Hand-over note after the visit to the toy brand

The customer sells toys only through its own web shop. It wants a radio-controlled toy robot on tracks, with a hand-held remote, for children from eight. The robot should fetch and serve, fire foam missiles, light up and talk, and pass on the child's voice from the remote. Volume is 200,000 a year.

What it must do:
- Lift 0.3 kg off the floor between its hands.
- Serve either a 66 mm drinks can or 0.7 kg of snacks.
- Drive on hard floors and on carpet with 6 mm pile: below 0.3 m/s for careful work, at least 0.5 m/s for fun.
- Drive for 25 minutes on a charge, at 6 V to suit the customer's charger. No cadmium.
- Obey the remote from 8 m in the 49 MHz toy band, and stop when the signal is lost.
- Fire three missiles, each with less than 0.08 J. A pencil must not go in.

Size: standing with its arms forward, at most 520 mm high, 350 wide and 430 long. At most 4 kg with the remote.

Toy safety follows EN 71 and ASTM F963. They stress finger traps: moving gaps a finger can enter must stay over 12 mm.

Returns eat their margin. Most come from parts snapped in the post and from gears stripped when a child forces a limb. The packed carton must survive a 0.8 m drop, and forced joints must give way unharmed. Children will also carry the robot about with one hand.

The price aim is 30 dollars ex works, remote and batteries included.

The maker is a general toy factory with its own toolroom, moulding presses, painting, printing and assembly lines. Nearby suppliers do die casting, stamping, turning, wire and springs, rubber, foam, sewing, electronics and packaging.

**Design reasoning**

**What the brief comes down to**

The hard case is 0.3 kg lifted from the floor at arm's length. The others are a child forcing a joint, a stalled track, and the whole robot (about 3 kg, 30 N) hanging from one hand. At 200,000 a year nearly every piece can be an injection moulding. The price leaves room for few motors.

**1. Reaching the floor: bow the body**

One way is arms that pitch at the shoulder. The shoulders sit 266 mm up and the reach is 265, so such arms would have to hang straight down. At 128 from the middle they would land on the fenders, which reach 155. I hinge the torso at a crosswise waist 151 above the floor instead. At about 55 degrees of bow the fingertips touch down ahead of the nose.

The deepest lift takes an estimated 2.1 N m, of which the payload is 3 N × 0.21 m = 0.6. A plain spur train could let the torso sink when switched off, so it would need a brake. A worm with a 4.8 degree lead angle locks itself.

- Ratio: 360 in the gearbox × 68/14 at the torso's sector = 1,750.
- Running torque: 2 mN m × 1,750 × 0.45 × 0.95³ = 1.35 N m. For the few seconds of a lift the motor works above this.
- A slip clutch holds 3.2 N m. A child pushing the head 0.3 m above the waist makes it slip at 11 N, or 13 if the clutch is dry and holds 3.8 N m. The acetal sector then sees 3.8/0.034/(7.5 × 0.42) = 35 MPa and yields at about 65. The nylon pinion has to be tested at slip.

**2. One motor for both arms**

Two arm motors would add a motor, a gearbox and a bridge circuit. One pinion between two opposed racks moves both arms alike, so the price decides for this.

Each elbow is held by a coil spring with 56 N at a 7.6 mm lever, or 0.43 N m. It yields at about 5.8 N on the palm. With rubbery pads at a friction of 0.8, two palms hold 2 × 5.8 × 0.8 = 9.3 N against a payload of 3 N. The fingertips, which take low things, yield at 0.43/0.168 = 2.6 N and hold 4.1 N. The palms' squeeze takes 5.8 × 0.163 = 0.95 N m at each shoulder. With the hands almost shut the clutch passes 0.56/0.007/2 × 0.0236 = 0.94 N m, so it slips at about the same squeeze.

**3. Two speeds on carpet**

A fixed fast ratio of 34 gives 4.5 N of running push from both tracks. I estimate 7 N of drag on carpet with a full tray. A sliding gear cluster adds a low ratio of 86 and 11 N. A dial under the base shifts both sides together.

- Speed at 8,000 rpm and a 23.25 mm belt radius: 0.23 and 0.58 m/s.
- At stall a track gets 0.8 N m, or 77 N at the last mesh. 77/(6.3 × 0.8 × 0.35) = 44 MPa in the acetal output gear, which at two thirds of its yield bears a short stall, so this train has no clutch. The nylon pinion that drives it has to be tested at stall.
- The belts are 58 wide beside a 186 mm tub, which makes the base 310 wide. The tub clears the floor by 9.

**4. Serving without tipping**

A well 68 across and 30 deep takes the can. The snack tray plugs into the same well. Its middle lies over the front axle, so a centred load does not tip the robot. At the front rim 7 N × 0.065 m = 0.46 N m stands against about 3 N m from the robot's own weight. The tray's rear edge stops 16 short of the torso. If it reached 5 further back, that gap would be just under 12 even before the robot bows.

**5. Three shots from one small motor**

Three fixed barrels, each with its own electric release, would take three actuators and three switching circuits. A turning drum needs one small motor and a fixed cam that trips each catch in passing. The firing spring gives ½ × 0.2 N/mm × (24.7² − 4.7²) = 59 mJ. A 4 mm rod stands in each 12.4 mm bore and leaves a 4.2 mm ring, which lets in a hollow missile and should stop a 7 mm pencil behind its point. But the ABS rod stands 47 mm free of the cocked plunger: 3 × 2,300 × 12.6/47³ × 2.8 = 2.3 N bends it aside and lets the pencil in.

**6. Carrying and forcing the head**

A slot through the back of the head makes the handle. The load runs through the jaw into a flanged spool in the torso's neck. A greased O-ring gives friction, so the head turns 45 degrees each way by hand.

**7. Materials and making**

- Shells: ABS, walls 2.2, draft mostly 1 degree, many ribs 1.6 at the free edge. Notches where mould halves shut on each other lean 3 degrees.
- Worm gearboxes: acetal cases that are themselves the bearings, which saves bushes. Waist and arms share one case and lid. The launcher has the same gears in a variant for its smaller motor.
- Gears: acetal and nylon, moulded. In the worm gearboxes every mesh pairs the two.
- Sprockets, sector, racks and neck spool: acetal. Visor: red polycarbonate.
- Belts and hand pads: moulded TPE. Missiles: foam. Key mat: pressed silicone.
- Wheel pins, link pins and clutch shafts: cold-headed steel. Hexagon track shafts: sawn bar, cross-drilled.
- Contacts and dial spring: stamped phosphor bronze. Coil springs: spring steel.
- Bought: four 280-size motors and one 130, a pack of five nickel-metal hydride AA cells, 9 V block, speaker, microphone, switches, lamps, screws, pins.

**8. Wires past a moving waist**

Ten wires rise through a 16 mm hole in the deck, the right waist housing and a hollow trunnion with a 21.6 mm bore. They serve arms, launcher, speaker, lamps and an accessory socket. The receiver's aerial runs round the nose, away from the motors. The plug from the battery contacts has a wider pitch than the others, so it fits no other socket.

**9. Assembly and service**

1. Fit dial, contacts, track gearbox and main board in the chassis, then wheels and belts.
2. Build drum, arms, arm gearbox and head into the torso front. Close it with the back, which carries launcher gearbox and speaker.
3. Add sector and waist housings, and screw these to the deck.
4. Plug in the harness and close the base with six screws from below. Loops in the wires let the deck be lifted for repair.
5. Snap on the forearms, then add tray, pack and missiles. Forearms and tray go on last, so they can travel beside the body.

**10. Check against the brief**

- Height, width, length: met, at about 461, 310 and 373 against 520, 350 and 430. With arms wide open it is about 380 wide.
- Mass: 3.2 kg estimated with remote, against 4; to be weighed.
- 0.3 kg from the floor: to be tested, with the well empty. The tray must come off first, because the hands meet it just beyond 30 degrees of bow. The waist motor works above its running torque here.
- Can or snacks, one at a time: the can is met, 66 in 68. The robot balances 0.7 kg, but the tray holds only 0.16 × 0.12 × 0.013 m = 0.25 litres level, so loose snacks of that weight need a higher rim, kept over 12 from the torso.
- Speeds: 0.23 and 0.58 m/s at the motor's best speed; to be tested on carpet. Clearance of 9 over 6 mm pile: met.
- Driving time: 0.7 Ah/(2 × 0.55 + 0.1 A) = 35 minutes; to be tested.
- 6 V, no cadmium: met, with five 1.2 V nickel-metal hydride cells.
- 8 m range in the 49 MHz band, stop on lost signal, lamps, speech and the child's voice: to be tested.
- Missile energy: met, since the spring gives only 0.059 J against 0.08. Pencil kept out: missed, as the rod bends. It must become far stiffer, as in steel with a firm seat. The point would still go in; the customer must say whether it may.
- Finger gaps: missed when the robot bows with the well taken, as the hands close on the tray, and the chest closes on a can even sooner. Before release, the bow must be limited whenever the well is taken, so that these gaps stay over 12. For this, a switch that can and tray both press has to be worked out, and a way to tell how far the waist has bowed, as it has no encoder. The model doesn't have this limit yet. The tray's rear edge stays over 12 from the torso up to 30 degrees of bow. The arms' webs keep just over 12 beside the torso; all other gaps to be probed. The rest of EN 71 and ASTM F963: to be tested.
- Forced joints: clutches, sprung elbows and neck friction give way; to be tested.
- One-hand carrying and carton drop: to be tested.
- Price: not costed; to be worked out before release, with the bow limit's parts, stiffer rods and higher rim. One arm motor, shared gears, plain bearings and no encoders serve it.

Other weak spots: two pairs in the track train run like on like, and their wear is untested. Road wheels and plungers are gated on their rims and need trimming. The sprocket's gate leaves a small visible scar.

design.py (build123d, millimetres) builds the pieces and their assembly, and ends with product, the parts list, where each made piece names the folder of its shop programs. Its other words: bodies: what moves as one, the first standing still; joins: how the copies of a body hold; joints: a tree, each at 0 in the pose drawn; loops: pins that close a linkage; couples: gears, screws, belts and cables; followers: pushed along until they touch; rolls: how it runs on the floor; springs: their two ends; cables: drawn only; order: each copy with the way it comes from, and how far; show: about six seconds of the product at work; along: threaded on before the wire is fixed; beside: lies by the product; bends: pressed aside as the other moves; carries: the load of its use; yearly: how many are made in a year; spec: the ratings, loads, sizes and flows of such a product; drives: what moves each axis; tools: tool points with their payload. Part 1 of 4:

FILE: design.py
"""R.A.D., a radio-controlled tracked toy robot, with its remote. It faces -y; its left arm is at +x."""

import functools
import math

from build123d import *


def tan(degrees):
    return math.tan(math.radians(degrees))


def polar(radius, degrees, centre=(0, 0)):
    return centre[0] + radius * math.cos(math.radians(degrees)), centre[1] + radius * math.sin(math.radians(degrees))


def rect(x0, x1, y0, y1, r=0):
    return [(x0, y0, r), (x1, y0, r), (x1, y1, r), (x0, y1, r)]


def both_sides(half):
    """Corners of the +x half, followed by their mirror images."""
    return [*half, *((-x, y, r) for x, y, r in reversed(half) if x)]


WALL = 2.2  # all shells
DRAFT = 1
RIB = 1.6  # at its free edge
RIB_DRAFT = 0.6
SHUT_OFF = 3  # the draft of notches and open ends, where the halves of a mould shut on each other
COVE, BOX_COVE, ROOT_R = 1.1, 0.9, 0.45  # the radii in the inside corners of shells and of gearboxes, and at the roots of ribs
GATE_WELL, GATE_SUNK = 4, 0.6  # room for a gate's stub: a dimple in a running face, or a gap round a cap
PLAY, CEMENT = 0.3, 0.1  # of moulded running fits and of cemented seats, on the diameter
LIP, LIP_H, LIP_GAP = 1.1, 2, 0.2  # the lip that lines up two shells

# Self-tapping screws and their bosses
SCREW_D, SCREW_L, PILOT, CLEAR, SCREW_HEAD = 2.9, 9.5, 2.3, 3.2, 6.4
SMALL_D, SMALL_L, SMALL_PILOT, SMALL_CLEAR = 2.2, 6.5, 1.7, 2.5
POST_D, SMALL_POST_D, WELL_D, SHELF, WASHER_T = 6, 4.6, 9.4, 2.5, 0.8
SPIGOT_D, SPIGOT_H, SPIGOT_TAPER, LOCATE = 5.2, 1.2, 8, 0.06  # tapered spigots on a gearbox's ears and cups on a shell's wells line up two halves with this play
TIGHT = 0.06  # interference of one moulding in another
WEB = 1.2  # deep webs, at their free edge

# Base: deck and chassis meet at the seam; their heights count from it
SEAM_Z, FLOOR_Z, DECK_Z, WING_Z = 60, 9, 111, 52.5
BASE_W, TUB_W, SKIRT_X = 310, 186, 72
NOSE_Y, FENDER_FRONT, FENDER_REAR, TAIL_Y = -110, -97, 132, 166
RIM = both_sides([(38, NOSE_Y, 6), (76, FENDER_FRONT, 12), (BASE_W / 2, FENDER_FRONT, 9), (BASE_W / 2, FENDER_REAR, 9), (92, FENDER_REAR, 8), (62, TAIL_Y, 14)])
FENDER = rect(60, BASE_W / 2, FENDER_FRONT, FENDER_REAR, 9)
FENDER_SIDE = [(-112, -30, 0), (-112, -4, 0), (-72, 15, 25), (108, 15, 25), (146, -2, 0), (146, -30, 0)]  # at its outer edge
FENDER_SLOPE, FENDER_EDGE = 9, 5
HULL = both_sides([(36, -106, 30), (88, -93, 20), (88, 130, 20), (58, 165, 14)])
HULL_SIDE = [(-140, -30, 0), (-140, DECK_Z - SEAM_Z, 0), (90, DECK_Z - SEAM_Z, 25), (180, 16, 0), (180, -30, 0)]
HULL_LEAN, HULL_EDGE = 5, 6
NOSE_SIDE = [(NOSE_Y + 0.4, -10, 0), (NOSE_Y + 0.4, 11, 6), (-104.5, 42, 4), (-70, 42, 0), (-70, -10, 0)]
NOSE_W = 74
CHIN = [(-130, 29, 0), (-85, 24, 30), (-45, FLOOR_Z - 2, 0), (-45, -20, 0), (-130, -20, 0)]  # the ramp between the skirts

# Tracks
WHEEL_Z, WHEEL_D, FRONT_AXLE, AXLE_PITCH, AXLES = 25, 44, -73, 48, 5
AXLE_Y = [FRONT_AXLE + k * AXLE_PITCH for k in range(AXLES)]
BELT_X, BELT_W, BELT_T, TREAD = 96, 58, 2.5, 0.5

# Tray
TRAY_W, TRAY_L, TRAY_H, TRAY_Y, TRAY_Z, TRAY_R = 166, 130, 15, -73, 134, 10  # its rear edge stays over 12 from the torso up to 30 degrees of bow

# Waist, and the torso, whose heights count from the waist's axis
TORSO_Y, WAIST_Z, BARREL_D, BARREL_W, HUB_W = 44, 151, 76, 160, 70
LEAN = 3  # backward, as it stands
WAIST_CAP_D, WAIST_CAP_SEAT = 42, 27.5
TRUNK_W, TRUNK_EDGE, LEDGE = 96, 9, 41
TRUNK_SIDE = [(LEDGE - 1, -20, 0), (LEDGE, 44, 0), (88, 60, 120), (189, 60, 62), (189, -20, 0)]  # (height, depth from the parting)
SHOULDER_W, SHOULDER_EDGE = 170, 4
SHOULDER_SIDE = [(58, -20, 0), (93, 56, 5), (182, 56, 58), (182, -20, 0)]
LAUNCH_Z, COLLAR_D, COLLAR_OUT, DISC_D = 167, 76, 61, 64
BACKPACK, BACKPACK_OUT = rect(-41, 41, 50, 150, 14), 63  # speaker and socket
HUMP, HUMP_OUT = rect(-39, 39, 140, 197, 16), 39  # over the launcher's gearbox
TRUNNION_D, TRUNNION_HEX, HEX_END, TRUNNION_END = 26, 30, 46.2, 58
NECK_TOP = 210
NECK_SIDE = [(-10, 160, 0), (41, 160, 0), (41, 190, 8), (35.5, 196, 6), (35.5, NECK_TOP + 3, 0), (-10, NECK_TOP + 3, 0)]
NECK_BEAD = [(34.5, 200, 0), (36.4, 200.5, 0.6), (36.4, 203, 0.6), (34.5, 203.5, 0)]

# Arms; heights count from the plane in which their halves meet
ARM_Z, SHOULDER_X, UPPER_ARM, ELBOW_IN = 115, 128, 94, 26
ROOT_D, ROOT_H, EYE_D, EYE_H, EYE_RING = 36, 29, 39, 19, 4.5
KNUCKLE_D, KNUCKLE_H, STRAP_D, STRAP_H = 32, 20.5, 29, 27.5
WRIST, CUFF_L, FINGERTIP = 101, 13, 178
FOREARM_W, FOREARM_H = 23, 18
SCOOP, GRIP = ((110, -30), (132, -9)), ((156, -3), (FINGERTIP, -3))  # the facets that carry the pads
HAND = [(WRIST, 14, 3), (WRIST, -30, 3), (*SCOOP[0], 3), (*SCOOP[1], 14), (*GRIP[0], 20), (*GRIP[1], 3.5), (FINGERTIP, 11, 5), (135, 17, 150)]
HAND_SIDE = {1: [(90, -10, 0), (90, 26, 0), (120, 24, 90), (190, 3.5, 0), (190, -10, 0)], -1: [(90, -10, 0), (90, 36, 0), (128, 33, 90), (190, 9, 0), (190, -10, 0)]}
CUFF = rect(-32, 16.5, -37, 27.5, 6)

# Head; heights count from the seam at its rim
HEAD_Z, HEAD_D, HEAD_TURN = 262, 170, -17
CROWN = [(-30, -12, 0), (HEAD_D / 2 + 0.6, -12, 0), (HEAD_D / 2 - 0.7, 12, 27), (45, 48, 100), (-30, 48, 0)]
JAW = [(-30, 12, 0), (HEAD_D / 2 + 0.6, 12, 0), (HEAD_D / 2 - 0.5, -9, 9), (44, -27, 36), (33.5, NECK_TOP - HEAD_Z, 2), (-30, NECK_TOP - HEAD_Z, 0)]
VISOR_EDGES = ((75.5, 17, 66), (73, 50, 14), (60.5, 63, 16), (59, 82, 30), (62, 106, 1.5), (50, 93, 18), (47, 72, 25), (53.5, 50, 18), (54.5, 17, 46))  # radius, bearing from the front, bend
VISOR = [(*polar(r, side * bearing - 90), bend) for side in (1, -1) for r, bearing, bend in VISOR_EDGES[::side]]
EAR_L, EAR_H, EAR_Y, EAR_Z, EAR_DEEP = 44, 15, -16, 18.5, 5.5
MOUTH, MOUTH_PROUD = both_sides([(30, -69, 2), (17, -32, 3)]), 1.2
MOUTH_FRONT = both_sides([(45, 0, 0), (45, 20, 0), (0, 43, 28)])  # seen from ahead, z down: its lower edge is blunt
RIM_BAND = 4.5  # a bead round the jaw, under the seam
HANDLE = rect(-36, 36, 44, 64, 9)

# Remote; heights count from its seam
REMOTE_AT, REMOTE_TURN, REMOTE_LOW, REMOTE_HIGH = (-5, -240), 23, 24, 20
REMOTE = both_sides([(0, -96, 16), (64, -40, 30), (78, 14, 22), (58, 37, 26)])
STICK_X, KNOB_D, KNOB_Z = 43.5, 19, 37
KITE = [(4, -2, 2), (4, -42, 2), (11, -42, 2), (22, -21, 2), (11, -2, 2)]
FIRE_KEY = both_sides([(0, 6, 2), (12, 21, 2)])

# Track gearbox: all its shafts lie at the height of the axles
FINE, COARSE, HEAVY = 0.6, 0.8, 1  # modules
MOTOR_TEETH, REDUCTION, CLUSTER, HIGH_TEETH, LAY, OUTPUT_TEETH = 10, (32, 12), (32, 15), 20, (24, 11), 26  # (wheel, pinion)
LIFT = 0.3  # profile shift of the loaded pinions, in modules
TOOTH_ROOT = 0.3  # a fillet widens a tooth's root by so many modules on each side
HIGH_LIFT = LIFT * COARSE / FINE  # high and low gear share their centres
POINT = 0.6  # teeth that slide into mesh are pointed over this length
OUTPUT_Y = AXLE_Y[-1]
LAY_Y = OUTPUT_Y - COARSE * ((OUTPUT_TEETH + LAY[1]) / 2 + LIFT)
CLUSTER_Y = LAY_Y - COARSE * ((LAY[0] + CLUSTER[1]) / 2 + LIFT)
SECOND_Y = CLUSTER_Y - FINE * ((CLUSTER[0] + REDUCTION[1]) / 2 + LIFT)
FIRST_Y = SECOND_Y - FINE * (sum(REDUCTION) / 2 + LIFT)
MOTOR_Y = FIRST_Y - FINE * (REDUCTION[0] + MOTOR_TEETH) / 2
LOW_RATIO = OUTPUT_TEETH / LAY[1] * LAY[0] / CLUSTER[1] * CLUSTER[0] / REDUCTION[1] * REDUCTION[0] / REDUCTION[1] * REDUCTION[0] / MOTOR_TEETH  # 86; 34 in high
TRAIN_X, TRAIN_W, FACE, SHIFT = 25, 32, 3, 6.5  # the two trains' middles; a wheel's width; the clusters' travel
BOX_WALL, TRACK_BOX_H, EAR_T = 1.8, 13.6, 2.5
GEAR_PIN, PRESS, LAND, HEX_SHAFT, HEX_SHAFT_X, HEX_SHAFT_L = 2.5, 0.04, 7, 5, 11.3, 100
TRACK_BOX = both_sides([(73.8, MOTOR_Y - 15, 3), (73.8, MOTOR_Y + 15, 3), (TRAIN_X + TRAIN_W / 2, MOTOR_Y + 15, 0), (TRAIN_X + TRAIN_W / 2, OUTPUT_Y + 14, 3)])
TRACK_EARS = [(side * x, y) for side in (1, -1) for x, y in ((45.5, 108), (42, MOTOR_Y - 19.5))]
TRACK_CLOSERS = [(-20, MOTOR_Y - 6), (20, MOTOR_Y - 6), (0, OUTPUT_Y - 1)]
FORK_D, CLUSTER_SHAFT, FORK_GRIP, STUB_L, STUB_HEAD = 6.4, 3, 12, 15, 5  # each cluster's pin slides in the case's outer wall too
TONGUE_W = 7  # the fork's tongue is a leaf spring: it presses a cluster on with 5 N until its teeth find their gaps
DIAL_Y, DIAL_D, DIAL_H, DIAL_FLANGE, DIAL_PIN, DIAL_RIM = 6, 44, 11.5, 50, 4, WALL + 5
DIAL_POSTS = [polar(28.4, a, (0, DIAL_Y)) for a in (10, 170)]  # they also stop the dial
DIAL_POST_Z = FLOOR_Z + DIAL_RIM + 0.25
DETENT_AT, DETENT_Z = (-30, DIAL_Y - 16), FLOOR_Z + DIAL_H + 0.3

# Wheels
STEP_X, BAND_L, DRUM_L, HUB_X, LUG_H, LUGS, SPROCKET_TEETH = 104.5, 8, 49, 92.7, 2.2, 51, 14
CROWN_Z, CROWNING = DRUM_L / 2, 0.25  # crowned drums keep the belt in the middle
AXLE_D, AXLE_NOSE, AXLE_L, AXLE_HEAD, AXLE_RIB_X, AXLE_RIB_T, SPROCKET_HUB = 5, 4, 76, 9, 76, 3, 10
AXLE_HEAD_Z = DRUM_L - 1.7
SPRING_PIN_D, SPRING_PIN_L, SPRING_PIN_WALL, SPRING_PIN_CHAMFER, SPRING_PIN_SLOT = 2, 16, 0.4, 0.45, 0.24  # ISO 8752
CROSS_PIN_X, SPROCKET_END, SPROCKET_COLLAR = 88.6, 84.5, 12.6  # pin and collar hold the sprocket to both ends of its bearing
BEARING_X, BEARING_D = 104, 14.5  # this greased bearing is a boss of the chassis's wall, which reaches into the sprocket
WHEELBASE = AXLE_Y[-1] - AXLE_Y[0]
BELT_SHORT = 5  # a firm belt (85 Shore A, 16 MPa) is moulded so much shorter than its path, for 18 N: both runs stay taut up to 36 N of pull
BELT_RUN = WHEELBASE - BELT_SHORT / 2
BELT_R = (WHEEL_D + BELT_T) / 2  # the line about which it bends; stretched, its lugs lie 10.4 apart there, as the sprocket's teeth do
BELT_LENGTH = 2 * BELT_RUN + 2 * math.pi * BELT_R

# Inside the base
BASE_SCREWS = {18: [(side * 75, y) for side in (1, -1) for y in (-44, 95)], 3: [(side * 54, 146) for side in (1, -1)]}  # by the height at which they join
CUP_D, CUP_DEEP, CUP_Y = 68, 30, -54  # takes a 66 mm drinks can
PACK_W, PACK_T, PACK_H, PACK_Y, PACK_Z = 56, 18, 78, 147, 24
STRIP_T, STRIP_TAIL, CONTACT_W, DETENT_W = 0.5, 4, 5, 7
CONTACT_SLOT = CONTACT_W + 2 * PLAY  # between the bay's corner guides: it keeps a contact from turning on its screw
CONTACT = [(9, 90, 1), (2, -15, 1), (17.5, 50, 1), (7, 0, 0)]  # straight, then the bend and its inner radius
DETENT = [(31.3, -35, 1), (1.6, 70, 1), (2.2, 0, 0)]
CONTACT_X, CONTACT_FREE = PACK_W / 2 + 10, 6  # its second bend leans so many degrees further toward the pack than it sits
PACK = both_sides([(PACK_W / 2, -PACK_T / 2, 2), (PACK_W / 2, PACK_T / 4, 2), (PACK_W / 2 - PACK_T / 4, PACK_T / 2, 2)])  # two cut corners key its poles
TERMINAL_Z, TERMINAL_DEEP = (15.5, 24.5), 1
BOARD_W, BOARD_L, BOARD_T, BOARD_Y, BOARD_Z = 120, 80, 1.6, -54, 35.5
BOARD_HOLES = [(x, y) for x in (-55, 55) for y in (-35, 35)]
PLUGS, PLUG_PITCH, AERIAL_PAD = {"battery": (-47, 33), "right": (-33, 33), "torso": (-17, 33), "waist": (26, 33), "left": (42, 33)}, 2.5, (55, -21)  # each plug's first pin
BATTERY_PITCH = 3.96  # the pack's plug is a larger kind, which fits no other socket
AERIAL_CLIPS, AERIAL_Z = {90: (0, -104.5), 0: (-86.5, -20)}, 48  # slotted ribs that grip the aerial's wire, by their turn
SWITCH_AT, SWITCH_TRAVEL, SWITCH_H, SWITCH_PINS = (-25, -32), 4, 8, (-4.7, 0, 4.7)

# Worm gearbox of waist, arms and launcher: its output is its origin, and the motor lies in its parting
WORM_WHEEL, MIDDLE, CLUTCH_TEETH, PINION_TEETH = (30, 12), (40, 10), 36, 14
WORM_D, WORM_L, WORM_LEAD = 7.2, 15, math.pi * FINE  # lead angle 4.8 degrees: it locks itself
WORM_RATIO = WORM_WHEEL[0] * MIDDLE[0] / WORM_WHEEL[1] * CLUTCH_TEETH / MIDDLE[1]  # 360
MIDDLE_AT, WHEEL_BEARING = (0, -COARSE * ((CLUTCH_TEETH + MIDDLE[1]) / 2 + LIFT)), -12
WHEEL_AT = polar(FINE * ((MIDDLE[0] + WORM_WHEEL[1]) / 2 + LIFT), WHEEL_BEARING, MIDDLE_AT)
WORM_X, WORM_Y, WORM_MOTOR_Y = WHEEL_AT[0] + (FINE * WORM_WHEEL[0] + WORM_D) / 2, -11.2, -8.6
WORM_BOX, WORM_BOX_H = [(-18, -34, 9), (43, -34, 4), (43, 24.1, 4), (12, 24.1, 3), (8, 17.6, 3), (-18, 17.6, 5)], 11.8
WORM_EARS, WORM_CLOSER = [(-22, -21), (-22, 18)], (47.3, -6)
CLUTCH_SHAFT, CLUTCH_Z, PIPS, PIP_R, PINION_Z, JOURNAL_D = 4, 4, 8, 8.6, (12.4, 20), 16.6
SPRING_SEAT, CLUTCH_SPRING_L, CLUTCH_COLLAR = -7.3, 9.2, 9.6
CLUTCH_STEP, CLUTCH_NOSE, CLUTCH_END = 14.5, 3, 22.9  # the pinion stops on the shaft's step, and the nose runs in a bearing beyond it

# Bought motors: can, flats, length, end cap, terminals, shaft, boss and its height
MOTOR_280 = (24.2, 18.3, 30.8, 6, 3.5, 10, 8, 2)
MOTOR_130 = (20.1, 15.1, 25, 5, 3, 9, 6.1, 1.6)
MOTOR_SHAFT = 2

# Waist drive
SECTOR_TEETH, SECTOR_SPAN, WAIST_BACK, WAIST_FORWARD = 68, (-3, 16), 10, 75  # first and last tooth, from straight down
SECTOR_STOPS, STOP_T = {1: 2.4, -1: 5}, 2.6  # rear and front, above the axis: each 1.5 degrees beyond the range
WAIST_BOX_X, WAIST_DROP = 58.2, HEAVY * ((SECTOR_TEETH + PINION_TEETH) / 2 + LIFT)
DECK_RIB_H = 16
HOUSING_X = HUB_W / 2 + 0.5
HOUSING_L = BARREL_W / 2 - HOUSING_X
GUARD_X, GUARD_Y, GUARD_H, GUARD_R = HOUSING_X + 0.4, (10, 34.5), 24, 36  # a fin on the deck, behind the waist's axis
FOOT_SCREWS, FOOT_SCREW_X = (-13, 30), 74.5
CABLE_HOLE, CABLE_WAY = (-60, TORSO_Y + 4), 16  # passes the harness with its plug on

# Inside the torso; depths count forward from its parting
TORSO_SCREWS = [(side * x, y) for side in (1, -1) for x, y in ((64, 171), (64, 83), (20, -24))]
RACK_Z, RACK_OUT, RACK_W, RACK_BAR, RACK_TAIL, RACK_EYE, RACK_GUIDE = 109, 21, 7.8, 5, -32, 60, 40
RACK_BACK, RACK_BOSS = {1: 9, -1: 11}, 8.4  # both racks are channels; the right one is deeper, as its link lies far from its teeth
RAIL_X, RAIL_OFF, STAY_X, STAY_L = (54, 80), 4, 70, 6  # a rail behind each rack's boss, beside the link's plane, and the web that stays it
RAIL_ROOM = RAIL_OFF + STAY_L + WALL
LINK_JOURNAL, LINK_PIN_L, SADDLE_Z = 3.5, 13, 81
LAMP_GUIDE = (-16, 198)  # a slotted rib keeps the lamps' leads off the drum
RACK_TEETH = (-7, 3)  # first and last, from the pinion
LEVER, LINK_T, GUSSET_Z = (26, -21.5), 3, 1.7  # the lever's post on the upper arm: it squeezes a can with 6 N
GUSSET_EDGE = LEVER[1] - 5  # with the arms shut, the lever's webs leave over 12 for a finger beside the torso
LINK_L = math.hypot(SHOULDER_X + LEVER[1] - RACK_EYE, RACK_OUT - LEVER[0])
ARM_SHUT, ARM_OPEN, ELBOW_YIELD = 8, 27, 30
ARM_BOX_OUT, LAUNCH_BOX_OUT = RACK_OUT - sum(PINION_Z) / 2, -23.2
PIVOT_D, PIVOT_L, KNUCKLE_POST, BRACKET_W, BRACKET_NECK = 12, 8, 6, 24, 18
BRACKET_Z = {"upper": (ROOT_H + 0.3, ROOT_H + 14), "lower": (-ROOT_H - 9.5, -ROOT_H - 0.3)}
BRACKET_TAIL, BRACKET_RIB_Y, TENON_L, TENON_H = 10, 3, 4, 3.5  # each bracket reaches on through the torso's wall, and ends in a tenon
TENON_X, TENON_WEBS = SHOULDER_W / 2 - BRACKET_TAIL - TENON_L / 2, {"upper": (21, 80), "lower": (-60, -27)}  # the webs that hold the tenons, above and below the racks
CAP_D = {"shoulder": 22, "elbow": 17}
ARM_DOWEL, DOWEL_D, WEDGE_T, WEDGE_RISE = (70, -7), 3, 3.4, (4.5, 21)
ARM_SCREWS, HAND_SCREWS = [(22, 0), (44, 0)], [(40, 0), (80, 0), (115, 2), (148, 6)]
SEAT_AT, SEAT_R, ELBOW_SPRING_D, ELBOW_SPRING_L, ELBOW_PRELOAD, ELBOW_WIRE, STOP_R, STOP_D = (-3, 7), 4, 7.5, 27, 8, 1.2, 11.5, 4.5
DOG_R, DOG_D, DOG_H, DOG_STOPS = 12.7, 7, 4.3, 40.5  # a dog on the arm's root meets ribs in its bracket, one degree beyond each end of the range
PLUG_BUMP, BARB = 9, [(-1.4, -0.5), (-1.4, 0.05), (1, 0.8), (1.4, 0.8), (1.4, -0.5)]
PADS = {"palm": (SCOOP, 15, 17, (-21, 12), 3), "fingertip": (GRIP, 12, 11, (-9, 2.5), 1.6)}  # facet, place along it, width, heights, how far it stands out
SPEAKER_D, SPEAKER_Z, CLAMP_X, CLAMP_H, JACK_Z = 57, 85, 33.5, 8, 135

# Launcher; depths as in the torso
BARREL_R, MUZZLE_D, MUZZLE_OUT, FIRST_BARREL = 19, 18, 75, 72
BARRELS = [FIRST_BARREL + 120 * k for k in range(3)]
DRUM_D, BREECH, HUB_PLATE, DRUM_JOIN = 67, (2.7, 4.7), (-2.5, -0.5), 30
MISSILE_D, MISSILE_L, COCKED, OVERTRAVEL, STROKE, TAIL_D = 12, 58, 26, 1, 20, 7.4
ROD_D, ROD_END, ROD_SEAT = 4, MUZZLE_OUT - 2, (-8.6, -5.6)  # a fixed rod in each barrel lets in only the hollow missile, and no pencil
ROD_FOOT, ROD_HEAD = 4.3, 10  # its head is trapped between the hub and the gearbox
BORE, NIP = 12.4, 0.2  # three short ribs nip the foam, so that a missile stays in when the robot bows
CATCH_IN, CATCH_OUT, CATCH_W, CATCH_TRAVEL, CATCH_BITE = 11, 36, 11.6, 2.6, 0.7
CATCH_T, CATCH_LEAD = 2.9, 0.8  # its slot is chamfered on the side from which the plunger enters
CAM_BEARING, CAM_SPAN, CAM_LIFT = -40, 16, 1.9  # a ramp of 15 degrees to each side
CAM = [(*polar(CATCH_OUT + out, CAM_BEARING + a), r) for out, a, r in ((0.5, -CAM_SPAN, 0), (-CAM_LIFT, -1.5, 0), (-CAM_LIFT, 1.5, 0), (0.5, CAM_SPAN, 0), (2, CAM_SPAN, 0), (2, 0, 20), (2, -CAM_SPAN, 0))]

# Neck
SPOOL_SCREW_R, SPOOL_POST_H, NECK_STAYS = 13, 9, (-30, 0, 30)
SPOOL_D, SPOOL_FLANGE, SPOOL_H, SPOOL_SCREWS, NECK_SWING, NECK_LUG = 40, 50, 6.2, [polar(SPOOL_SCREW_R, a) for a in (90, 210, 330)], 45, 27
FLANGE_T, NECK_WALL = 2.1, 3.4
RING_D, RING_CORD, RING_GROOVE = 37, 2, 2.4  # the greased friction ring lies in a groove, and the neck's bore squeezes it by 17% all round
JAW_H = -JAW[-1][1]
HEAD_REBATE, HEAD_LIP_PLAY = HEAD_D - 1.8, 1  # room for the two shells to shrink differently
HEAD_SCREWS = {20: [(side * 18, -18) for side in (1, -1)], 3: [(side * 52, 38) for side in (1, -1)]}
LAMP_AT, LAMP_Z = (0, -52), 18

# Inside the remote
REMOTE_SCREWS = [(0, -77), *((side * x, y) for side in (1, -1) for x, y in ((56, -28), (30, 24)))]
KEY_BOARD = both_sides([(15, -69, 3), (43, -42, 3), (53, -16, 3), (53, 17, 3), (18, 17, 2), (17, 29, 3)])
KEY_BOARD_Z, KEY_BOARD_HOLES = 3, [(27, 8), (-27, 8), (0, -54)]
MAT_T, DOME_D, DOME_H, KEY_TRAVEL, PILL_GAP = 0.8, 9, 4, 1.5, 1.2  # a dome is 0.2 pressed at rest, and closes after 1 of the travel
MAT_Z = KEY_BOARD_Z + BOARD_T
DOME_Z, STICK_Z, STICK_FOOT, STICK_SWING, STICK_D = MAT_Z + MAT_T + DOME_H - 0.2, MAT_Z + MAT_T + 2.2, 11, 10, 5
FIRE_STEM, FIRE_STOP = (0, 17), (0, 7.4)
ROCKER_X, ROCKER_Y, ROCKER_Z, ROCKER_ARM, ROCKER_SWING, ROCKER_FOOT = 9.5, -21.5, 16.3, 12, 6, 5.5  # the two long keys rock: waist down and up, arms open and shut
ROCKER_PIN, ROCKER_BEARINGS = 2.6, (2.3, 24)
ROCKER_STEMS = [(ROCKER_X, ROCKER_Y + end * ROCKER_ARM) for end in (1, -1)]
DOMES = [FIRE_STEM, *((side * x, y) for side in (1, -1) for x, y in (*ROCKER_STEMS, (STICK_X, STICK_FOOT), (STICK_X, -STICK_FOOT)))]
PILL_D, PILL_T, PILL_SUNK = 2.5, 0.8, 0.5
TALK_Y, TALK_DROP, TALK_PINS, TALK_TRAVEL, TALK_W = 25.5, 4, (-2.25, 2.25), 0.3, 22  # the talk key in the far wall, and its switch under the board
BAY, BAY_DEEP, DOOR, DOOR_T = rect(-28, 28, -36, -3, 2), 20.3, both_sides([(6, -49, 4), (6, -39, 1), (31, -39, 3), (31, -2, 1)]), 1.8
DOOR_SCREW, DOOR_CUP, DOOR_TABS, DOOR_SLIDE = (0, -43.5), 3.6, (-15, 15), 3
SLIDER_AT, SLIDER_TURN, SLIDER_IN = (-32, -68), -41, 17
BATTERY_PADS, PAD_PITCH, LEAD_HOLE = (-31, -46), 3.6, (23, -27)
MIC_D, MIC_Z, MIC_PINS, LEG_HOLE = 9.7, MAT_Z + 1, (-1.27, 1.27), 1
MIC_AT, AERIAL_AT, AERIAL_D, AERIAL_L = (0, -64), (-13, 25), 1.2, 100


# ---------------------------------------------------------------- shapes that all mouldings share

ON_PLANE = (Align.CENTER, Align.CENTER, Align.MIN)


def outline(corners, inset=0, z=0):
    """A closed wire through corners (x, y, radius), moved inward by inset."""
    points = [Vector(x, y, z) for x, y, _ in corners]
    hand = math.copysign(1, sum(a.cross(b).Z for a, b in zip(points, points[1:] + points[:1])))
    bends = []
    for k, point in enumerate(points):
        come, go = (point - points[k - 1]).normalized(), (points[(k + 1) % len(points)] - point).normalized()
        turn = math.atan2(come.cross(go).Z, come.dot(go))
        left = Vector(0, 0, 1).cross(come + go).normalized()
        point += left * (hand * inset / math.cos(turn / 2))
        r = corners[k][2] and max(corners[k][2] - inset * hand * math.copysign(1, turn), 0.3)
        reach = r * abs(math.tan(turn / 2))
        bends.append((point - come * reach, point + left * math.copysign(r / math.cos(turn / 2) - r, turn), point + go * reach))
    edges = []
    for bend, after in zip(bends, bends[1:] + bends[:1]):
        if (bend[0] - bend[2]).length > 1e-6:
            edges.append(Edge.make_three_point_arc(*bend))
        edges.append(Edge.make_line(bend[2], after[0]))
    return Wire(edges)


def block(corners, z0, z1, inset=0, draft=DRAFT, edge=0):
    """The outline at z0, drawn to z1 and narrowing by the draft; edge rounds the far end."""
    solid = Solid.make_loft([outline(corners, inset, z0), outline(corners, inset + abs(z1 - z0) * tan(draft), z1)], ruled=True)
    return solid.fillet(edge, solid.faces().sort_by(Axis.Z)[-1 if z1 > z0 else 0].edges()) if edge > 0 else solid


def prism(corners, plane, a, b, inset=0):
    """The outline on a plane, drawn from a to b along its normal."""
    return Solid.extrude(plane * Face(outline(corners, inset, a)), plane.z_dir * (b - a))


def peg(d, z0, z1, at=(0, 0), draft=0):
    """Round, d across at z0, narrowing toward z1 by the draft (widening if that is negative)."""
    plane, h = Plane((*at, z0), (1, 0, 0), (0, 0, z1 - z0)), abs(z1 - z0)
    return Solid.make_cone(d / 2, d / 2 - h * tan(draft), h, plane) if draft else Solid.make_cylinder(d / 2, h, plane)


def rod(d, start, end):
    way = Vector(end) - Vector(start)
    return Solid.make_cylinder(d / 2, way.length, Plane(start, z_dir=way))


def bar(x0, x1, y0, y1, z0, z1):
    return Solid.make_box(abs(x1 - x0), abs(y1 - y0), abs(z1 - z0), Plane((min(x0, x1), min(y0, y1), min(z0, z1))))


def rib(x0, x1, y0, y1, tip, root):
    """A wall of these sizes at its free edge, thickening toward its root."""
    return block(rect(x0, x1, y0, y1), tip, root, draft=-RIB_DRAFT)


def turned(profile, inset=0):
    """The outline (radius, z, corner radius) turned about z; corners beyond the axis are cut off."""
    face = Plane.XZ * Face(outline(profile, inset))
    if min(r for r, _, _ in profile) < 0:
        face = face.split(Plane.YZ)
    return Solid.revolve(face, 360, Axis.Z)


def oval(length, width, z0, z1, draft=0):
    less = abs(z1 - z0) * tan(draft)
    return Solid.make_loft([Wire.make_ellipse(length / 2 - d, width / 2 - d, Plane.XY.offset(z)) for z, d in ((z0, 0), (z1, less))], ruled=True)


def hexagon(flats, r=0):
    return [(*polar(flats / math.sqrt(3), 60 * k), r) for k in range(6)]


def one(shapes):
    """The single solid that a boolean leaves."""
    return max(Compound(shapes if isinstance(shapes, list) else [shapes]).solids(), key=lambda s: s.volume)


def softened(solid, r):
    """Rounds every crease of a solid that stands on z = 0, but for its foot."""
    def crease(edge):
        a, b = (f.normal_at(edge @ 0.5) for f in solid.faces() if any(edge.is_same(e) for e in f.edges()))
        return a.get_angle(b) > 3
    return solid.fillet(r, [e for e in solid.edges() if (e @ 0.5).Z > 0.01 and crease(e)])


def inside_corners(part, length=0):
    """The edges, from that length up, at which two faces meet in a sharp inside corner."""
    sides = {}
    for face in part.faces():
        for edge in face.edges():
            if edge.length > length:
                sides.setdefault(edge, []).append(face.normal_at(edge @ 0.5))
    return ShapeList(edge for edge, normals in sides.items() if normals[0].cross(normals[-1]).dot(edge % 0.5) < -0.7)


def at_height(edges, z):
    return [edge for edge in edges if all(abs((edge @ t).Z - z) < 0.01 for t in (0, 0.5, 1))]


def posts(spots, tip, root, d=POST_D):
    return [peg(d, tip, root, at, -RIB_DRAFT) for at in spots]


def pilots(spots, mouth, floor, d=PILOT):
    return [peg(d, mouth, floor, at, RIB_DRAFT) for at in spots]


def holes(spots, z0, z1, d):
    return [peg(d, z0, z1, at) for at in spots]


def press_bore(d, mouth, end, at=(0, 0)):
    """Drafted from its mouth, down to a plain land at its end that grips a pin of d."""
    land = end - math.copysign(LAND, end - mouth)
    return [peg(d - PRESS, land, end, at), peg(d, land, mouth, at, -RIB_DRAFT)]


def wells(spots, top, foot=0):
    """Counterbores from outside a shell, down to the shelf that a screw's head bears on."""
    return [s for at in spots for s in (peg(SCREW_HEAD, foot + SHELF, top, at, -RIB_DRAFT), peg(CLEAR, foot - 1, foot + SHELF + 1, at))]


def cups(spots):
    """Flared collars on a shell's wells, which reach across the parting and take the other half's posts."""
    return [one(peg(WELL_D, 0, -LIP_H, at, DRAFT) - peg(POST_D + LOCATE, 0, -LIP_H, at, -SPIGOT_TAPER)) for at in spots]


def spigots(spots):
    """On the ears of a gearbox's lid."""
    return [peg(SPIGOT_D, 0, -SPIGOT_H, at, SPIGOT_TAPER) for at in spots]


def spigot_seats(spots):
    return [peg(SPIGOT_D + LOCATE, 0, SPIGOT_H + 0.1, at, SPIGOT_TAPER) for at in spots]


def web(x0, x1, y0, y1, tip, root):
    """A deep rib along x or along y, with the least draft."""
    dx, dy = (0, WEB / 2) if y0 == y1 else (WEB / 2, 0)
    return block(rect(x0 - dx, x1 + dx, y0 - dy, y1 + dy), tip, root, draft=-0.55)


def clipped(solids, form):
    return [one(s & form) for s in solids]


# ---------------------------------------------------------------- the skin: each form moved inward by inset

def past_end(inset):
    """A shell's room runs out through an open end; a form that lies within the wall ends flush with it."""
    return inset if inset >= WALL else 0


@functools.cache
def deck_form(inset=0):
    roof = Plane((BASE_W / 2, 0, 0), (0, 1, 0), (1, 0, -tan(FENDER_SLOPE)))
    fender = one(block(FENDER, 0, 45, inset, draft=4) & prism(FENDER_SIDE, roof, -130, 20, inset))
    fender = softened(fender, FENDER_EDGE - inset)
    hull = softened(one(block(HULL, 0, 60, inset, draft=HULL_LEAN) & prism(HULL_SIDE, Plane.YZ, -100, 100, inset)), HULL_EDGE - inset)
    nose = one(block(rect(-NOSE_W / 2, NOSE_W / 2, -130, -60), 0, 50, inset, draft=7) & prism(NOSE_SIDE, Plane.YZ, -60, 60, inset))
    return one(hull.fuse(fender, fender.mirror(Plane.YZ), nose))


@functools.cache
def chassis_form(inset=0):
    low = FLOOR_Z - SEAM_Z
    tub = block(RIM, 0, low + inset, inset, edge=3.5 - inset)
    well = block(rect(TUB_W / 2 - 1.1, 200, -200, 200), low - 10, WING_Z - SEAM_Z + inset, -inset)
    chin = one(block(rect(-SKIRT_X, SKIRT_X, -200, 0), low - 5, 0, -inset, draft=3) & prism(CHIN, Plane.YZ.shift_origin((0, 0, -SEAM_Z)), -100, 100, -inset))
    return one(tub.cut(well, well.mirror(Plane.YZ), chin))


def slice_of(side, width, inset, edge=0):
    """Part of a torso half: its side view, drawn across the width between two drafted faces."""
    solid = one(prism(side, Plane.YZ, -width, width, inset) & block(rect(-width / 2, width / 2, -100, 300), 0, 100, inset))
    flanks = [e for f in solid.faces() if abs(f.normal_at().X) > 0.99 for e in f.edges() if (e @ 0.5).Z > 0.01 and abs((e % 0.5).Z) < 0.9999]
    return solid.fillet(edge - inset, flanks) if edge else solid


@functools.cache
def torso_form(front, inset=0):
    """One half: x across, y up from the waist's axis, z out from the parting."""
    r = BARREL_D / 2
    hub = slice_of([(-r, -20, 0), (-r, r - 3, r + 4), (60, 47, 0), (60, -20, 0)], HUB_W, inset)
    trunk = slice_of(TRUNK_SIDE, TRUNK_W, inset, TRUNK_EDGE)
    shoulders = slice_of(SHOULDER_SIDE, SHOULDER_W, inset, SHOULDER_EDGE)
    neck = one(turned(NECK_SIDE, inset).rotate(Axis.X, -90) & block(rect(-60, 60, 100, NECK_TOP - (NECK_WALL - WALL) * inset / WALL), 0, 60, inset))
    key = one(prism(hexagon(TRUNNION_HEX), Plane.YZ, -60, 60, inset) & block(rect(-HEX_END, HEX_END, -30, 30), 0, 30, inset))
    journal = one(rod(TRUNNION_D - 2 * inset, (-70, 0, 0), (70, 0, 0)) & block(rect(-TRUNNION_END, TRUNNION_END, -30, 30), 0, 30, -past_end(inset), SHUT_OFF))
    if front:
        collar = peg(COLLAR_D + 2 - 2 * inset, 0, COLLAR_OUT - inset, (0, LAUNCH_Z), DRAFT)
        swellings = [collar.fillet(3 - inset, collar.edges().sort_by(Axis.Z)[-1:])]
    else:
        swellings = [block(BACKPACK, 0, BACKPACK_OUT - inset, inset, edge=4 - inset), block(HUMP, 0, HUMP_OUT - inset, inset, edge=4 - inset)]
    return one(trunk.fuse(hub, shoulders, neck, key, journal, *swellings))


@functools.cache
def housing_form(inset=0):
    """x to the rear, y up, z outward from the open side."""
    r, foot = BARREL_D / 2, DECK_Z - WAIST_Z - (0 if inset else 0.8)  # the foot is cut flat afterwards
    side = [(-r, r, r - 0.2), (-r, -18, 30), (-22, foot, 0), (r + 2, foot, 0), (r, r, r - 1.2)]
    return softened(block(side, 0, (BARREL_W - HUB_W) / 2 - 0.5 - inset, inset), 3.5 - inset)


@functools.cache
def upper_arm_form(inset=0):
    """The top half: x toward the elbow."""
    plan = [(0, -ROOT_D / 2 + 1, 0), (UPPER_ARM - 4, -14, 0), (UPPER_ARM - 4, 14, 0), (0, ROOT_D / 2 - 1, 0)]
    side = [(-30, -10, 0), (-30, ROOT_H - 1, 0), (20, ROOT_H - 1, 20), (UPPER_ARM, KNUCKLE_H + 3, 0), (UPPER_ARM, -10, 0)]
    beam = one(block(plan, 0, 40, inset, draft=2) & prism(side, Plane.XZ, -40, 40, inset))
    beam = beam.fillet(3.5 - inset, [e for f in beam.faces() if abs(f.normal_at().Y) > 0.9 for e in f.edges() if min(v.Z for v in e.vertices()) > 1])
    return one(beam.fuse(peg(ROOT_D - 2 * inset, 0, ROOT_H - inset, draft=DRAFT), peg(STRAP_D + 1 - 2 * inset, 0, STRAP_H - inset, (UPPER_ARM, 0), DRAFT)))


@functools.cache
def forearm_form(up, inset=0):
    """The top (1) or bottom (-1) half, lying on its parting: x from the elbow to the fingertip, y outward."""
    hand = one(block(HAND, 0, 45, inset) & prism(HAND_SIDE[up], Plane.XZ, -60, 60, inset))
    hand = softened(hand, 2.6 - inset) if inset < 2 else hand
    beam = block(rect(-20, WRIST + 6, -FOREARM_W / 2, FOREARM_W / 2), 0, FOREARM_H - inset, inset, edge=3 - inset)
    return one(hand.fuse(beam & block(rect(-past_end(inset), 200, -20, 20), 0, 40, draft=SHUT_OFF)))


@functools.cache
def head_form(up, inset=0):
    """The crown (1) or the jaw (-1), lying on its rim, with the slot of the carrying handle."""
    dome = turned([(r, up * z, bend) for r, z, bend in (CROWN if up > 0 else JAW)], inset)
    return one((dome & bar(-99, 99, -99, 99, 0, 99)) - block(HANDLE, 60, -1, -inset - 1.5, draft=1.5))


@functools.cache
def remote_form(up, inset=0):
    if up < 0:
        return block(REMOTE, 0, REMOTE_LOW - inset, inset, draft=6, edge=8 - inset)
    mounds = [peg(32 - 2.6 * inset, 16, 25 - inset, (side * STICK_X, 0), 35) for side in (1, -1)]
    return one(block(REMOTE, 0, REMOTE_HIGH - inset, inset, draft=8, edge=9 - inset).fuse(*mounds))


# ---------------------------------------------------------------- gears

def flanks(m, count, k, level, thin=0, lift=0, pointed=False):
    """Edges of tooth k, from root to root; tooth 0 points along x. lift: its profile shift; pointed: the section at an end that slides into mesh."""
    r, angle = m * count / 2, math.radians(20)
    base, tip, root = r * math.cos(angle), r + (lift + (0.2 if pointed else 0.95)) * m - thin, r + (lift - 1.25) * m - thin
    low = max(base, root + TOOTH_ROOT * m)

    def spot(radius, side, wider=0):
        roll = math.acos(base / max(radius, base))
        half = (math.pi / 2 - 0.11 + 2 * lift * math.tan(angle)) * m / (2 * r) - thin / r + math.tan(angle) - angle - math.tan(roll) + roll + wider / radius
        return Vector(*polar(radius, 360 * k / count + side * (0.3 if pointed else 1) * math.degrees(half)), level)

    middle = (2 * low + tip) / 3
    edges = [Edge.make_three_point_arc(spot(low, -1), spot(middle, -1), spot(tip, -1)), Edge.make_line(spot(tip, -1), spot(tip, 1)), Edge.make_three_point_arc(spot(tip, 1), spot(middle, 1), spot(low, 1))]
    if count == MOTOR_TEETH and not lift:  # the wheel's tips need all the room between these lightly loaded teeth
        return [Edge.make_line(spot(root, -1), spot(low, -1)), *edges, Edge.make_line(spot(low, 1), spot(root, 1))]
    rise, fall = (Edge.make_tangent_arc(spot(low, side), inward, spot(root, side, TOOTH_ROOT * m)) for side, inward in ((-1, -(edges[0] % 0)), (1, edges[-1] % 1)))
    return [Edge.make_three_point_arc(rise @ 1, rise @ 0.5, rise @ 0), *edges, fall]


def toothed(m, count, level=0, thin=0, lift=0, pointed=False):
    teeth = [flanks(m, count, k, level, thin, lift, pointed) for k in range(count)]
    return Wire([e for a, b in zip(teeth, teeth[1:] + teeth[:1]) for e in (*a, Edge.make_line(a[-1] @ 1, b[0] @ 0))])


def gear(m, count, z0, z1, thin=0, lift=0):
    """Involute teeth from z0 to z1; those over 8 long are drafted."""
    if abs(z1 - z0) > 8.01:
        return Solid.make_loft([toothed(m, count, z0, -0.04, lift), toothed(m, count, z1, abs(z1 - z0) * tan(0.55) - 0.04, lift)], ruled=True)
    return Solid.extrude(Face(toothed(m, count, z0, thin, lift)), (0, 0, z1 - z0))


def sliding_gear(m, count, z0, z1, lift=0):
    """Its teeth are pointed toward z1, so that they turn their mates aside as they enter."""
    return Solid.make_loft([toothed(m, count, z, 0, lift, z == z1) for z in (z0, z1 - math.copysign(POINT, z1 - z0), z1)], ruled=True)


def meshed(angle, teeth, other, toward):
    """The angle of a gear of other teeth, which lies in the direction toward from one that stands at angle."""
    return (toward + 180 + 180 / other - (angle - toward) * teeth / other) % (360 / other)


def hex_bore(mouth, end):
    """Drafted from a funnel at its mouth; it grips the hexagon shaft at its end."""
    throat = mouth + math.copysign(0.8, end - mouth)
    wider = abs(end - throat) * tan(RIB_DRAFT)
    return Solid.make_loft([outline(hexagon(HEX_SHAFT - 2 * PRESS, ROOT_R), -out, z) for out, z in ((0, end), (wider, throat), (wider + 0.35, mouth))], ruled=True)


def ring(outer, inner, z0, z1, at=(0, 0)):
    return one(peg(outer, z0, z1, at) - peg(inner, z0, z1, at))


# The trains are timed from the belt's lugs and from the sector and racks inward
LUG_PITCH = BELT_LENGTH / LUGS
OUTPUT_ANGLE = (90 - math.degrees((-BELT_RUN / 2 % LUG_PITCH) / BELT_R) + 180 / SPROCKET_TEETH) % (360 / SPROCKET_TEETH)
LAY_ANGLE = meshed(OUTPUT_ANGLE, OUTPUT_TEETH, LAY[1], 180)
CLUSTER_ANGLE = meshed(LAY_ANGLE, LAY[0], CLUSTER[1], 180)
HIGH_ANGLE = meshed(CLUSTER_ANGLE, CLUSTER[0], HIGH_TEETH, 0)
SECOND_ANGLE = meshed(CLUSTER_ANGLE, CLUSTER[0], REDUCTION[1], 180)
FIRST_ANGLE = meshed(SECOND_ANGLE, REDUCTION[0], REDUCTION[1], 180)
MOTOR_ANGLE = meshed(FIRST_ANGLE, REDUCTION[0], MOTOR_TEETH, 180)


def make_motor_pinion():
    with BuildPart() as pinion:
        add(gear(FINE, MOTOR_TEETH, 0, 5))
        add(peg(MOTOR_SHAFT - PRESS, 0, 5), mode=Mode.SUBTRACT)
    return pinion.part


REDUCTION_GATE = (5.5, 0)


def make_reduction_gear():
    with BuildPart() as part:
        add(gear(FINE, REDUCTION[0], 0, FACE))
        add(gear(FINE, REDUCTION[1], FACE, 17, lift=LIFT))  # long, so that the cluster slides along it
        add([*press_bore(GEAR_PIN, 17, 0), peg(GATE_WELL, 0, GATE_SUNK, REDUCTION_GATE, 15)], mode=Mode.SUBTRACT)
    return part.part


def make_cluster_gear():
    with BuildPart() as part:
        add(sliding_gear(FINE, CLUSTER[0], FACE, 0))
        add(sliding_gear(COARSE, CLUSTER[1], FACE, SHIFT, LIFT))
        add(peg(CLUSTER_SHAFT + 0.15, 0, SHIFT), mode=Mode.SUBTRACT)
    return part.part


def make_lay_gear():
    with BuildPart() as part:
        add(sliding_gear(COARSE, LAY[0], FACE, 0))
        add(gear(COARSE, LAY[1], FACE, 10, lift=LIFT))
        add(peg(8, 0, -7, draft=RIB_DRAFT))
        add(prism(hexagon(6), Plane.XY, -10, -7))  # keys the high gear
        add(press_bore(GEAR_PIN, -10, 10), mode=Mode.SUBTRACT)
    return part.part


def make_high_gear():
    with BuildPart() as part:
        add(sliding_gear(FINE, HIGH_TEETH, 0, FACE, HIGH_LIFT).rotate(Axis.Z, HIGH_ANGLE - LAY_ANGLE))
        add(prism(hexagon(6 - PRESS), Plane.XY, 0, FACE), mode=Mode.SUBTRACT)
    return part.part


OUTPUT_WAIST = 2


def make_output_gear():
    with BuildPart() as part:
        add(gear(COARSE, OUTPUT_TEETH, 0, 6.4))
        add([peg(8, 0, -6, draft=RIB_DRAFT), peg(8, 6.4, 9.3)])
        add(one(peg(15.4, 0, 4.2, draft=DRAFT) - peg(8, 0, 4.2, draft=-RIB_DRAFT)), mode=Mode.SUBTRACT)
        fillet(inside_corners(part.part, 20), ROOT_R)
        add([hex_bore(mouth, OUTPUT_WAIST) for mouth in (-6, 9.3)], mode=Mode.SUBTRACT)  # the shaft enters from either end
    return part.part


def make_worm():
    tip, root = WORM_D / 2 + 0.95 * FINE, WORM_D / 2 - 1.25 * FINE
    gap = lambda r: (WORM_LEAD / 2 + 0.06) / 2 + (r - WORM_D / 2) * tan(20)
    section = Face(Wire.make_polygon([(root, 0, -gap(root)), (tip + 0.1, 0, -gap(tip + 0.1)), (tip + 0.1, 0, gap(tip + 0.1)), (root, 0, gap(root))]))
    groove = Solid.sweep(section, Edge.make_helix(WORM_LEAD, WORM_LEAD, WORM_D / 2), is_frenet=True)
    with BuildPart() as worm:
        add(peg(2 * tip, 0, WORM_L).rotate(Axis.Z, 45))
        for turn in range(-1, math.ceil(WORM_L / WORM_LEAD) + 1):
            add(groove.translate((0, 0, turn * WORM_LEAD)), mode=Mode.SUBTRACT, clean=False)
        add(peg(MOTOR_SHAFT - PRESS, 0, WORM_L), mode=Mode.SUBTRACT, clean=False)
    return worm.part


def make_worm_wheel():
    with BuildPart() as part:
        add(gear(FINE, WORM_WHEEL[0], -1.6, 1.6, thin=0.02))
        add(gear(FINE, WORM_WHEEL[1], -8.5, -1.6, lift=LIFT))
        add(peg(GEAR_PIN - PRESS, -9, 2), mode=Mode.SUBTRACT)
    return part.part


def make_middle_gear():
    with BuildPart() as part:
        add(gear(FINE, MIDDLE[0], -7.5, -4))
        add(gear(COARSE, MIDDLE[1], -4, 4, lift=LIFT))
        add(peg(GEAR_PIN - PRESS, -8, 4), mode=Mode.SUBTRACT)
    return part.part


def pips(z0, z1, grow=0):
    """The cones by which the slip clutch drives."""
    return [peg(3.8 + grow, z0, z1, polar(PIP_R, 360 * k / PIPS), 30) for k in range(PIPS)]


def make_clutch_wheel():
    web = SPRING_SEAT + CLUTCH_SPRING_L
    with BuildPart() as part:
        add(gear(COARSE, CLUTCH_TEETH, -2, CLUTCH_Z))
        add(peg(23, -2, web, draft=DRAFT), mode=Mode.SUBTRACT)
        add(peg(6.3, web, -3, draft=RIB_DRAFT))
        add([peg(CLUTCH_SHAFT + 0.15, -3, CLUTCH_Z), *pips(CLUTCH_Z, web, 0.02)], mode=Mode.SUBTRACT)
    return part.part


def make_clutch_pinion():
    with BuildPart() as part:
        add([peg(22, CLUTCH_Z, CLUTCH_Z + 2), *pips(CLUTCH_Z, CLUTCH_Z - 1.2)])
        add(peg(JOURNAL_D, CLUTCH_Z + 2, PINION_Z[0], draft=DRAFT))
        add(gear(HEAVY, PINION_TEETH, *PINION_Z, thin=0.02, lift=LIFT))
        add(one(peg(12.6, CLUTCH_Z, 10, draft=DRAFT) - peg(7.4, CLUTCH_Z, 10, draft=-DRAFT)), mode=Mode.SUBTRACT)
        add([*press_bore(CLUTCH_SHAFT, CLUTCH_Z, CLUTCH_STEP), peg(CLUTCH_NOSE + 0.02, CLUTCH_STEP, PINION_Z[1]), peg(7, PINION_Z[1], CLUTCH_STEP + 2.5, draft=DRAFT)], mode=Mode.SUBTRACT)
    return part.part

def make_waist_sector():
    """x points straight down when the torso is upright."""
    wide = PINION_Z[1] - PINION_Z[0]
    teeth = [flanks(HEAVY, SECTOR_TEETH, k, 0) for k in range(-SECTOR_SPAN[1], 1 - SECTOR_SPAN[0])]
    edges = [e for a, b in zip(teeth, teeth[1:]) for e in (*a, Edge.make_line(a[-1] @ 1, b[0] @ 0))] + teeth[-1]
    fan = Face(Wire([*edges, Edge.make_line(edges[-1] @ 1, (0, 0, 0)), Edge.make_line((0, 0, 0), edges[0] @ 0)]))
    with BuildPart() as sector:
        add(Solid.extrude(fan, (0, 0, wide)))
        add(peg(60, wide, 2.6, draft=DRAFT), mode=Mode.SUBTRACT)  # leaves a web and the rim
        add([block(hexagon(TRUNNION_HEX + 5.4), 0, z) for z in (wide, -2.4)])
        add([rib(17, 30.5, -1, 1, wide - 0.5, 1).rotate(Axis.Z, -a) for a in (-10, 20, 50, 78)])
        add(block(hexagon(TRUNNION_HEX - 2 * PRESS), wide, -3, draft=-RIB_DRAFT), mode=Mode.SUBTRACT)
    return sector.part


RACK_R = HEAVY * PINION_TEETH / 2
RACK_OFF = RACK_R + HEAVY * LIFT  # from the pinion's axis to the middle of a rack's teeth
RACK_EYES = {side: side * (RACK_Z - ARM_Z) + RACK_OFF - LINK_T / 2 - 0.15 for side in (1, -1)}


def rack_foot(side):
    """Where the boss that carries the link begins."""
    return min(-RACK_BACK[side], RACK_EYES[side] - LINK_PIN_L - 1)


def rack(side):
    """Teeth toward z, their middle on z = 0, the pinion over x = 0; the link lies on the boss."""
    pitch, half = math.pi * HEAVY, lambda z: math.pi * HEAVY / 4 - 0.06 - z * tan(20)
    root, tip, eye, back, at = -1.25 * HEAVY, 0.9 * HEAVY, RACK_EYES[side], -RACK_BACK[side], (RACK_EYE, 0)
    with BuildPart() as part:
        add(block(rect(RACK_TAIL, RACK_EYE, -RACK_W / 2, RACK_W / 2), back, root, draft=RIB_DRAFT))
        add([prism([(k * pitch + way * half(z), z, 0) for way, z in ((-1, root), (-1, tip), (1, tip), (1, root))], Plane.XZ, -3.7, 3.7) for k in range(RACK_TEETH[0], RACK_TEETH[1] + 1)])
        add([peg(RACK_BOSS, back, z, at, RIB_DRAFT) for z in (eye, rack_foot(side)) if z != back])
        add(block(rect(RACK_TAIL + 2, RACK_EYE - 5, 2 - RACK_W / 2, RACK_W / 2 - 2), back, -RACK_BAR), mode=Mode.SUBTRACT)
        if side < 0:
            add(one(prism([(RACK_EYE - 14, root - 1, 0), (RACK_EYE - 3, eye - 3, 0), (RACK_EYE - 3, root - 1, 0)], Plane.XZ, -2, 2) & block(rect(0, RACK_EYE, -1.2, 1.2), root - 1, eye)))  # braces the boss
        add(press_bore(GEAR_PIN, rack_foot(side), eye, at), mode=Mode.SUBTRACT)
    return part.part


def make_left_rack():
    return rack(1)


def make_right_rack():
    return rack(-1)


def make_link():
    with BuildPart() as link:
        with BuildSketch():
            with Locations((LINK_L / 2, 0)):
                SlotCenterToCenter(LINK_L, 9)
            Circle(LINK_JOURNAL / 2 + 0.1, mode=Mode.SUBTRACT)
            with Locations((LINK_L, 0)):
                Circle(2.1, mode=Mode.SUBTRACT)
        extrude(amount=LINK_T / 2, both=True)
    return link.part


# ---------------------------------------------------------------- gearbox cases

def ears(spots, body):
    """Flat lugs in the parting, each reaching in to the case's wall."""
    solids = []
    for at in spots:
        near = body.closest_points(Vertex(*at, 0))[0]
        reach = (near - Vector(*at)).length + 1.2
        turn = math.degrees(math.atan2(near.Y - at[1], near.X - at[0]))
        solids.append(Pos(*at) * Rot(0, 0, turn) * block([(-4, -4, 3.9), (reach, -4, 0), (reach, 4, 0), (-4, 4, 3.9)], 0, EAR_T))
    return solids


def terminal_slots(motor, plane):
    """Room for a motor's rear bearing and terminals; the plane lies on the can's end."""
    d, boss = motor[0], motor[6]
    return [plane * s for s in (peg(boss + 0.15, -0.5, 4), *(peg(3.4, -0.5, 4, (side * d * 0.33, 0)) for side in (1, -1)))]


TRAIN_IN, TRAIN_OUT = TRAIN_X - TRAIN_W / 2, TRAIN_X + TRAIN_W / 2


def track_box_seats():
    """Notches in the parting, for shafts, motors and the fork."""
    seat = lambda d, y, x0, x1: rod(d, (x0, y, 0), (x1, y, 0))
    front = TRACK_BOX[0][1]
    slot = (SHIFT + TONGUE_W) / 2 + 0.3
    seats = [bar(-slot, slot, front - 1, front + 3, -1, 1.7), seat(FORK_D + 0.2, CLUSTER_Y, -TRAIN_IN - 3, TRAIN_IN + 3), seat(6.6, OUTPUT_Y, -TRAIN_OUT - 1, -TRAIN_OUT + 3)]
    for s in (1, -1):
        mid = s * TRAIN_X
        seats += [seat(GEAR_PIN + 0.15, SECOND_Y, mid - s * 10, mid + s * 13), seat(GEAR_PIN + 0.15, FIRST_Y, mid - s * 7, mid + s * 17), seat(GEAR_PIN + 0.15, LAY_Y, mid - 10, mid + 17),
                  seat(CLUSTER_SHAFT + 0.12, CLUSTER_Y, s * (TRAIN_OUT - 3), s * (TRAIN_OUT + 1)),
                  seat(8 + PLAY, OUTPUT_Y, mid + 13, mid + 17), seat(6.6, OUTPUT_Y, mid - 2, mid + 2), seat(MOTOR_280[6] + 0.1, MOTOR_Y, s * (TRAIN_OUT - 3), s * (TRAIN_OUT + 1)),
                  *terminal_slots(MOTOR_280, Plane((s * (TRAIN_OUT + MOTOR_280[2]), MOTOR_Y, 0), (0, 1, 0), (s, 0, 0)))]
    return seats


def track_box_rooms():
    """Between walls and partitions: one for the fork, and one for each train and each motor."""
    front, rear, r = MOTOR_Y - 13, OUTPUT_Y + 12, BOX_COVE + 0.2
    rooms = [rect(-TRAIN_IN, TRAIN_IN, front, rear, r)]
    for s in (1, -1):
        left, right = (s * TRAIN_X + x for x in (-1.2, 0.8))  # a rib between them bears the output gear
        x0, x1 = (s * TRAIN_X + way * (TRAIN_W / 2 - 2) for way in (-1, 1))
        rooms += [[(x0, front, r), (x1, front, r), (x1, rear, r), (right, rear, r), (right, OUTPUT_Y - 6, 0.5), (left, OUTPUT_Y - 6, 0.5), (left, rear, r), (x0, rear, r)],
                  rect(s * TRAIN_OUT, s * (TRAIN_OUT + MOTOR_280[2]), front, MOTOR_Y + 13, r)]
    return [block(room, 0, TRACK_BOX_H - BOX_WALL, draft=RIB_DRAFT, edge=BOX_COVE) for room in rooms]


def track_box(lid):
    floor = TRACK_BOX_H - 1
    form = block(TRACK_BOX, 0, TRACK_BOX_H, draft=RIB_DRAFT, edge=BOX_WALL + BOX_COVE)
    with BuildPart() as box:
        add([form, *ears(TRACK_EARS, form)])
        add(track_box_rooms(), mode=Mode.SUBTRACT)
        for s in (1, -1):
            mid = s * TRAIN_X
            add([*(rib(mid + s * x, mid + s * (x + 2), y - 2.4, y + 2.4, 0, floor) for x, y in ((-9.3, SECOND_Y), (10.3, SECOND_Y + 0.2), (-5.8, FIRST_Y))),
                 rib(mid - 8.8, mid - 6.8, LAY_Y - 3.5, LAY_Y + 3.5, 0, floor),
                 *(rib(s * (TRAIN_OUT + 4), s * (TRAIN_OUT + MOTOR_280[2] - 7), MOTOR_Y + y - 0.8, MOTOR_Y + y + 0.8, MOTOR_280[1] / 2 + 0.03, floor) for y in (-5, 5))])
        add(posts(TRACK_CLOSERS, 0, floor, WELL_D if lid else POST_D))
        fillet(at_height(inside_corners(box.part), TRACK_BOX_H - BOX_WALL), ROOT_R)
        if lid:
            add(spigots(TRACK_EARS))
            add(wells(TRACK_CLOSERS, TRACK_BOX_H + 1), mode=Mode.SUBTRACT)
        else:
            add([*spigot_seats(TRACK_EARS), *pilots(TRACK_CLOSERS, 0, floor - 1)], mode=Mode.SUBTRACT)
        add([*track_box_seats(), *holes(TRACK_EARS, -2, 4, CLEAR)], mode=Mode.SUBTRACT)
    return box.part


def make_track_box_lid():
    return track_box(True)


def make_track_box_case():
    return mirror(track_box(False), Plane.XY)


def worm_box_seats(motor):
    """Notches in the parting, for the motor's bearings, terminals and leads."""
    end = WORM_MOTOR_Y + motor[2]
    leads = terminal_slots(motor, Plane((WORM_X, WORM_BOX[2][1] - 3, 0), (1, 0, 0), (0, 1, 0)))[1:] if motor is MOTOR_130 else []
    return [rod(motor[6] + 0.1, (WORM_X, WORM_MOTOR_Y - 3, 0), (WORM_X, WORM_MOTOR_Y + 1, 0)), *terminal_slots(motor, Plane((WORM_X, end, 0), (1, 0, 0), (0, 1, 0))), *leads]
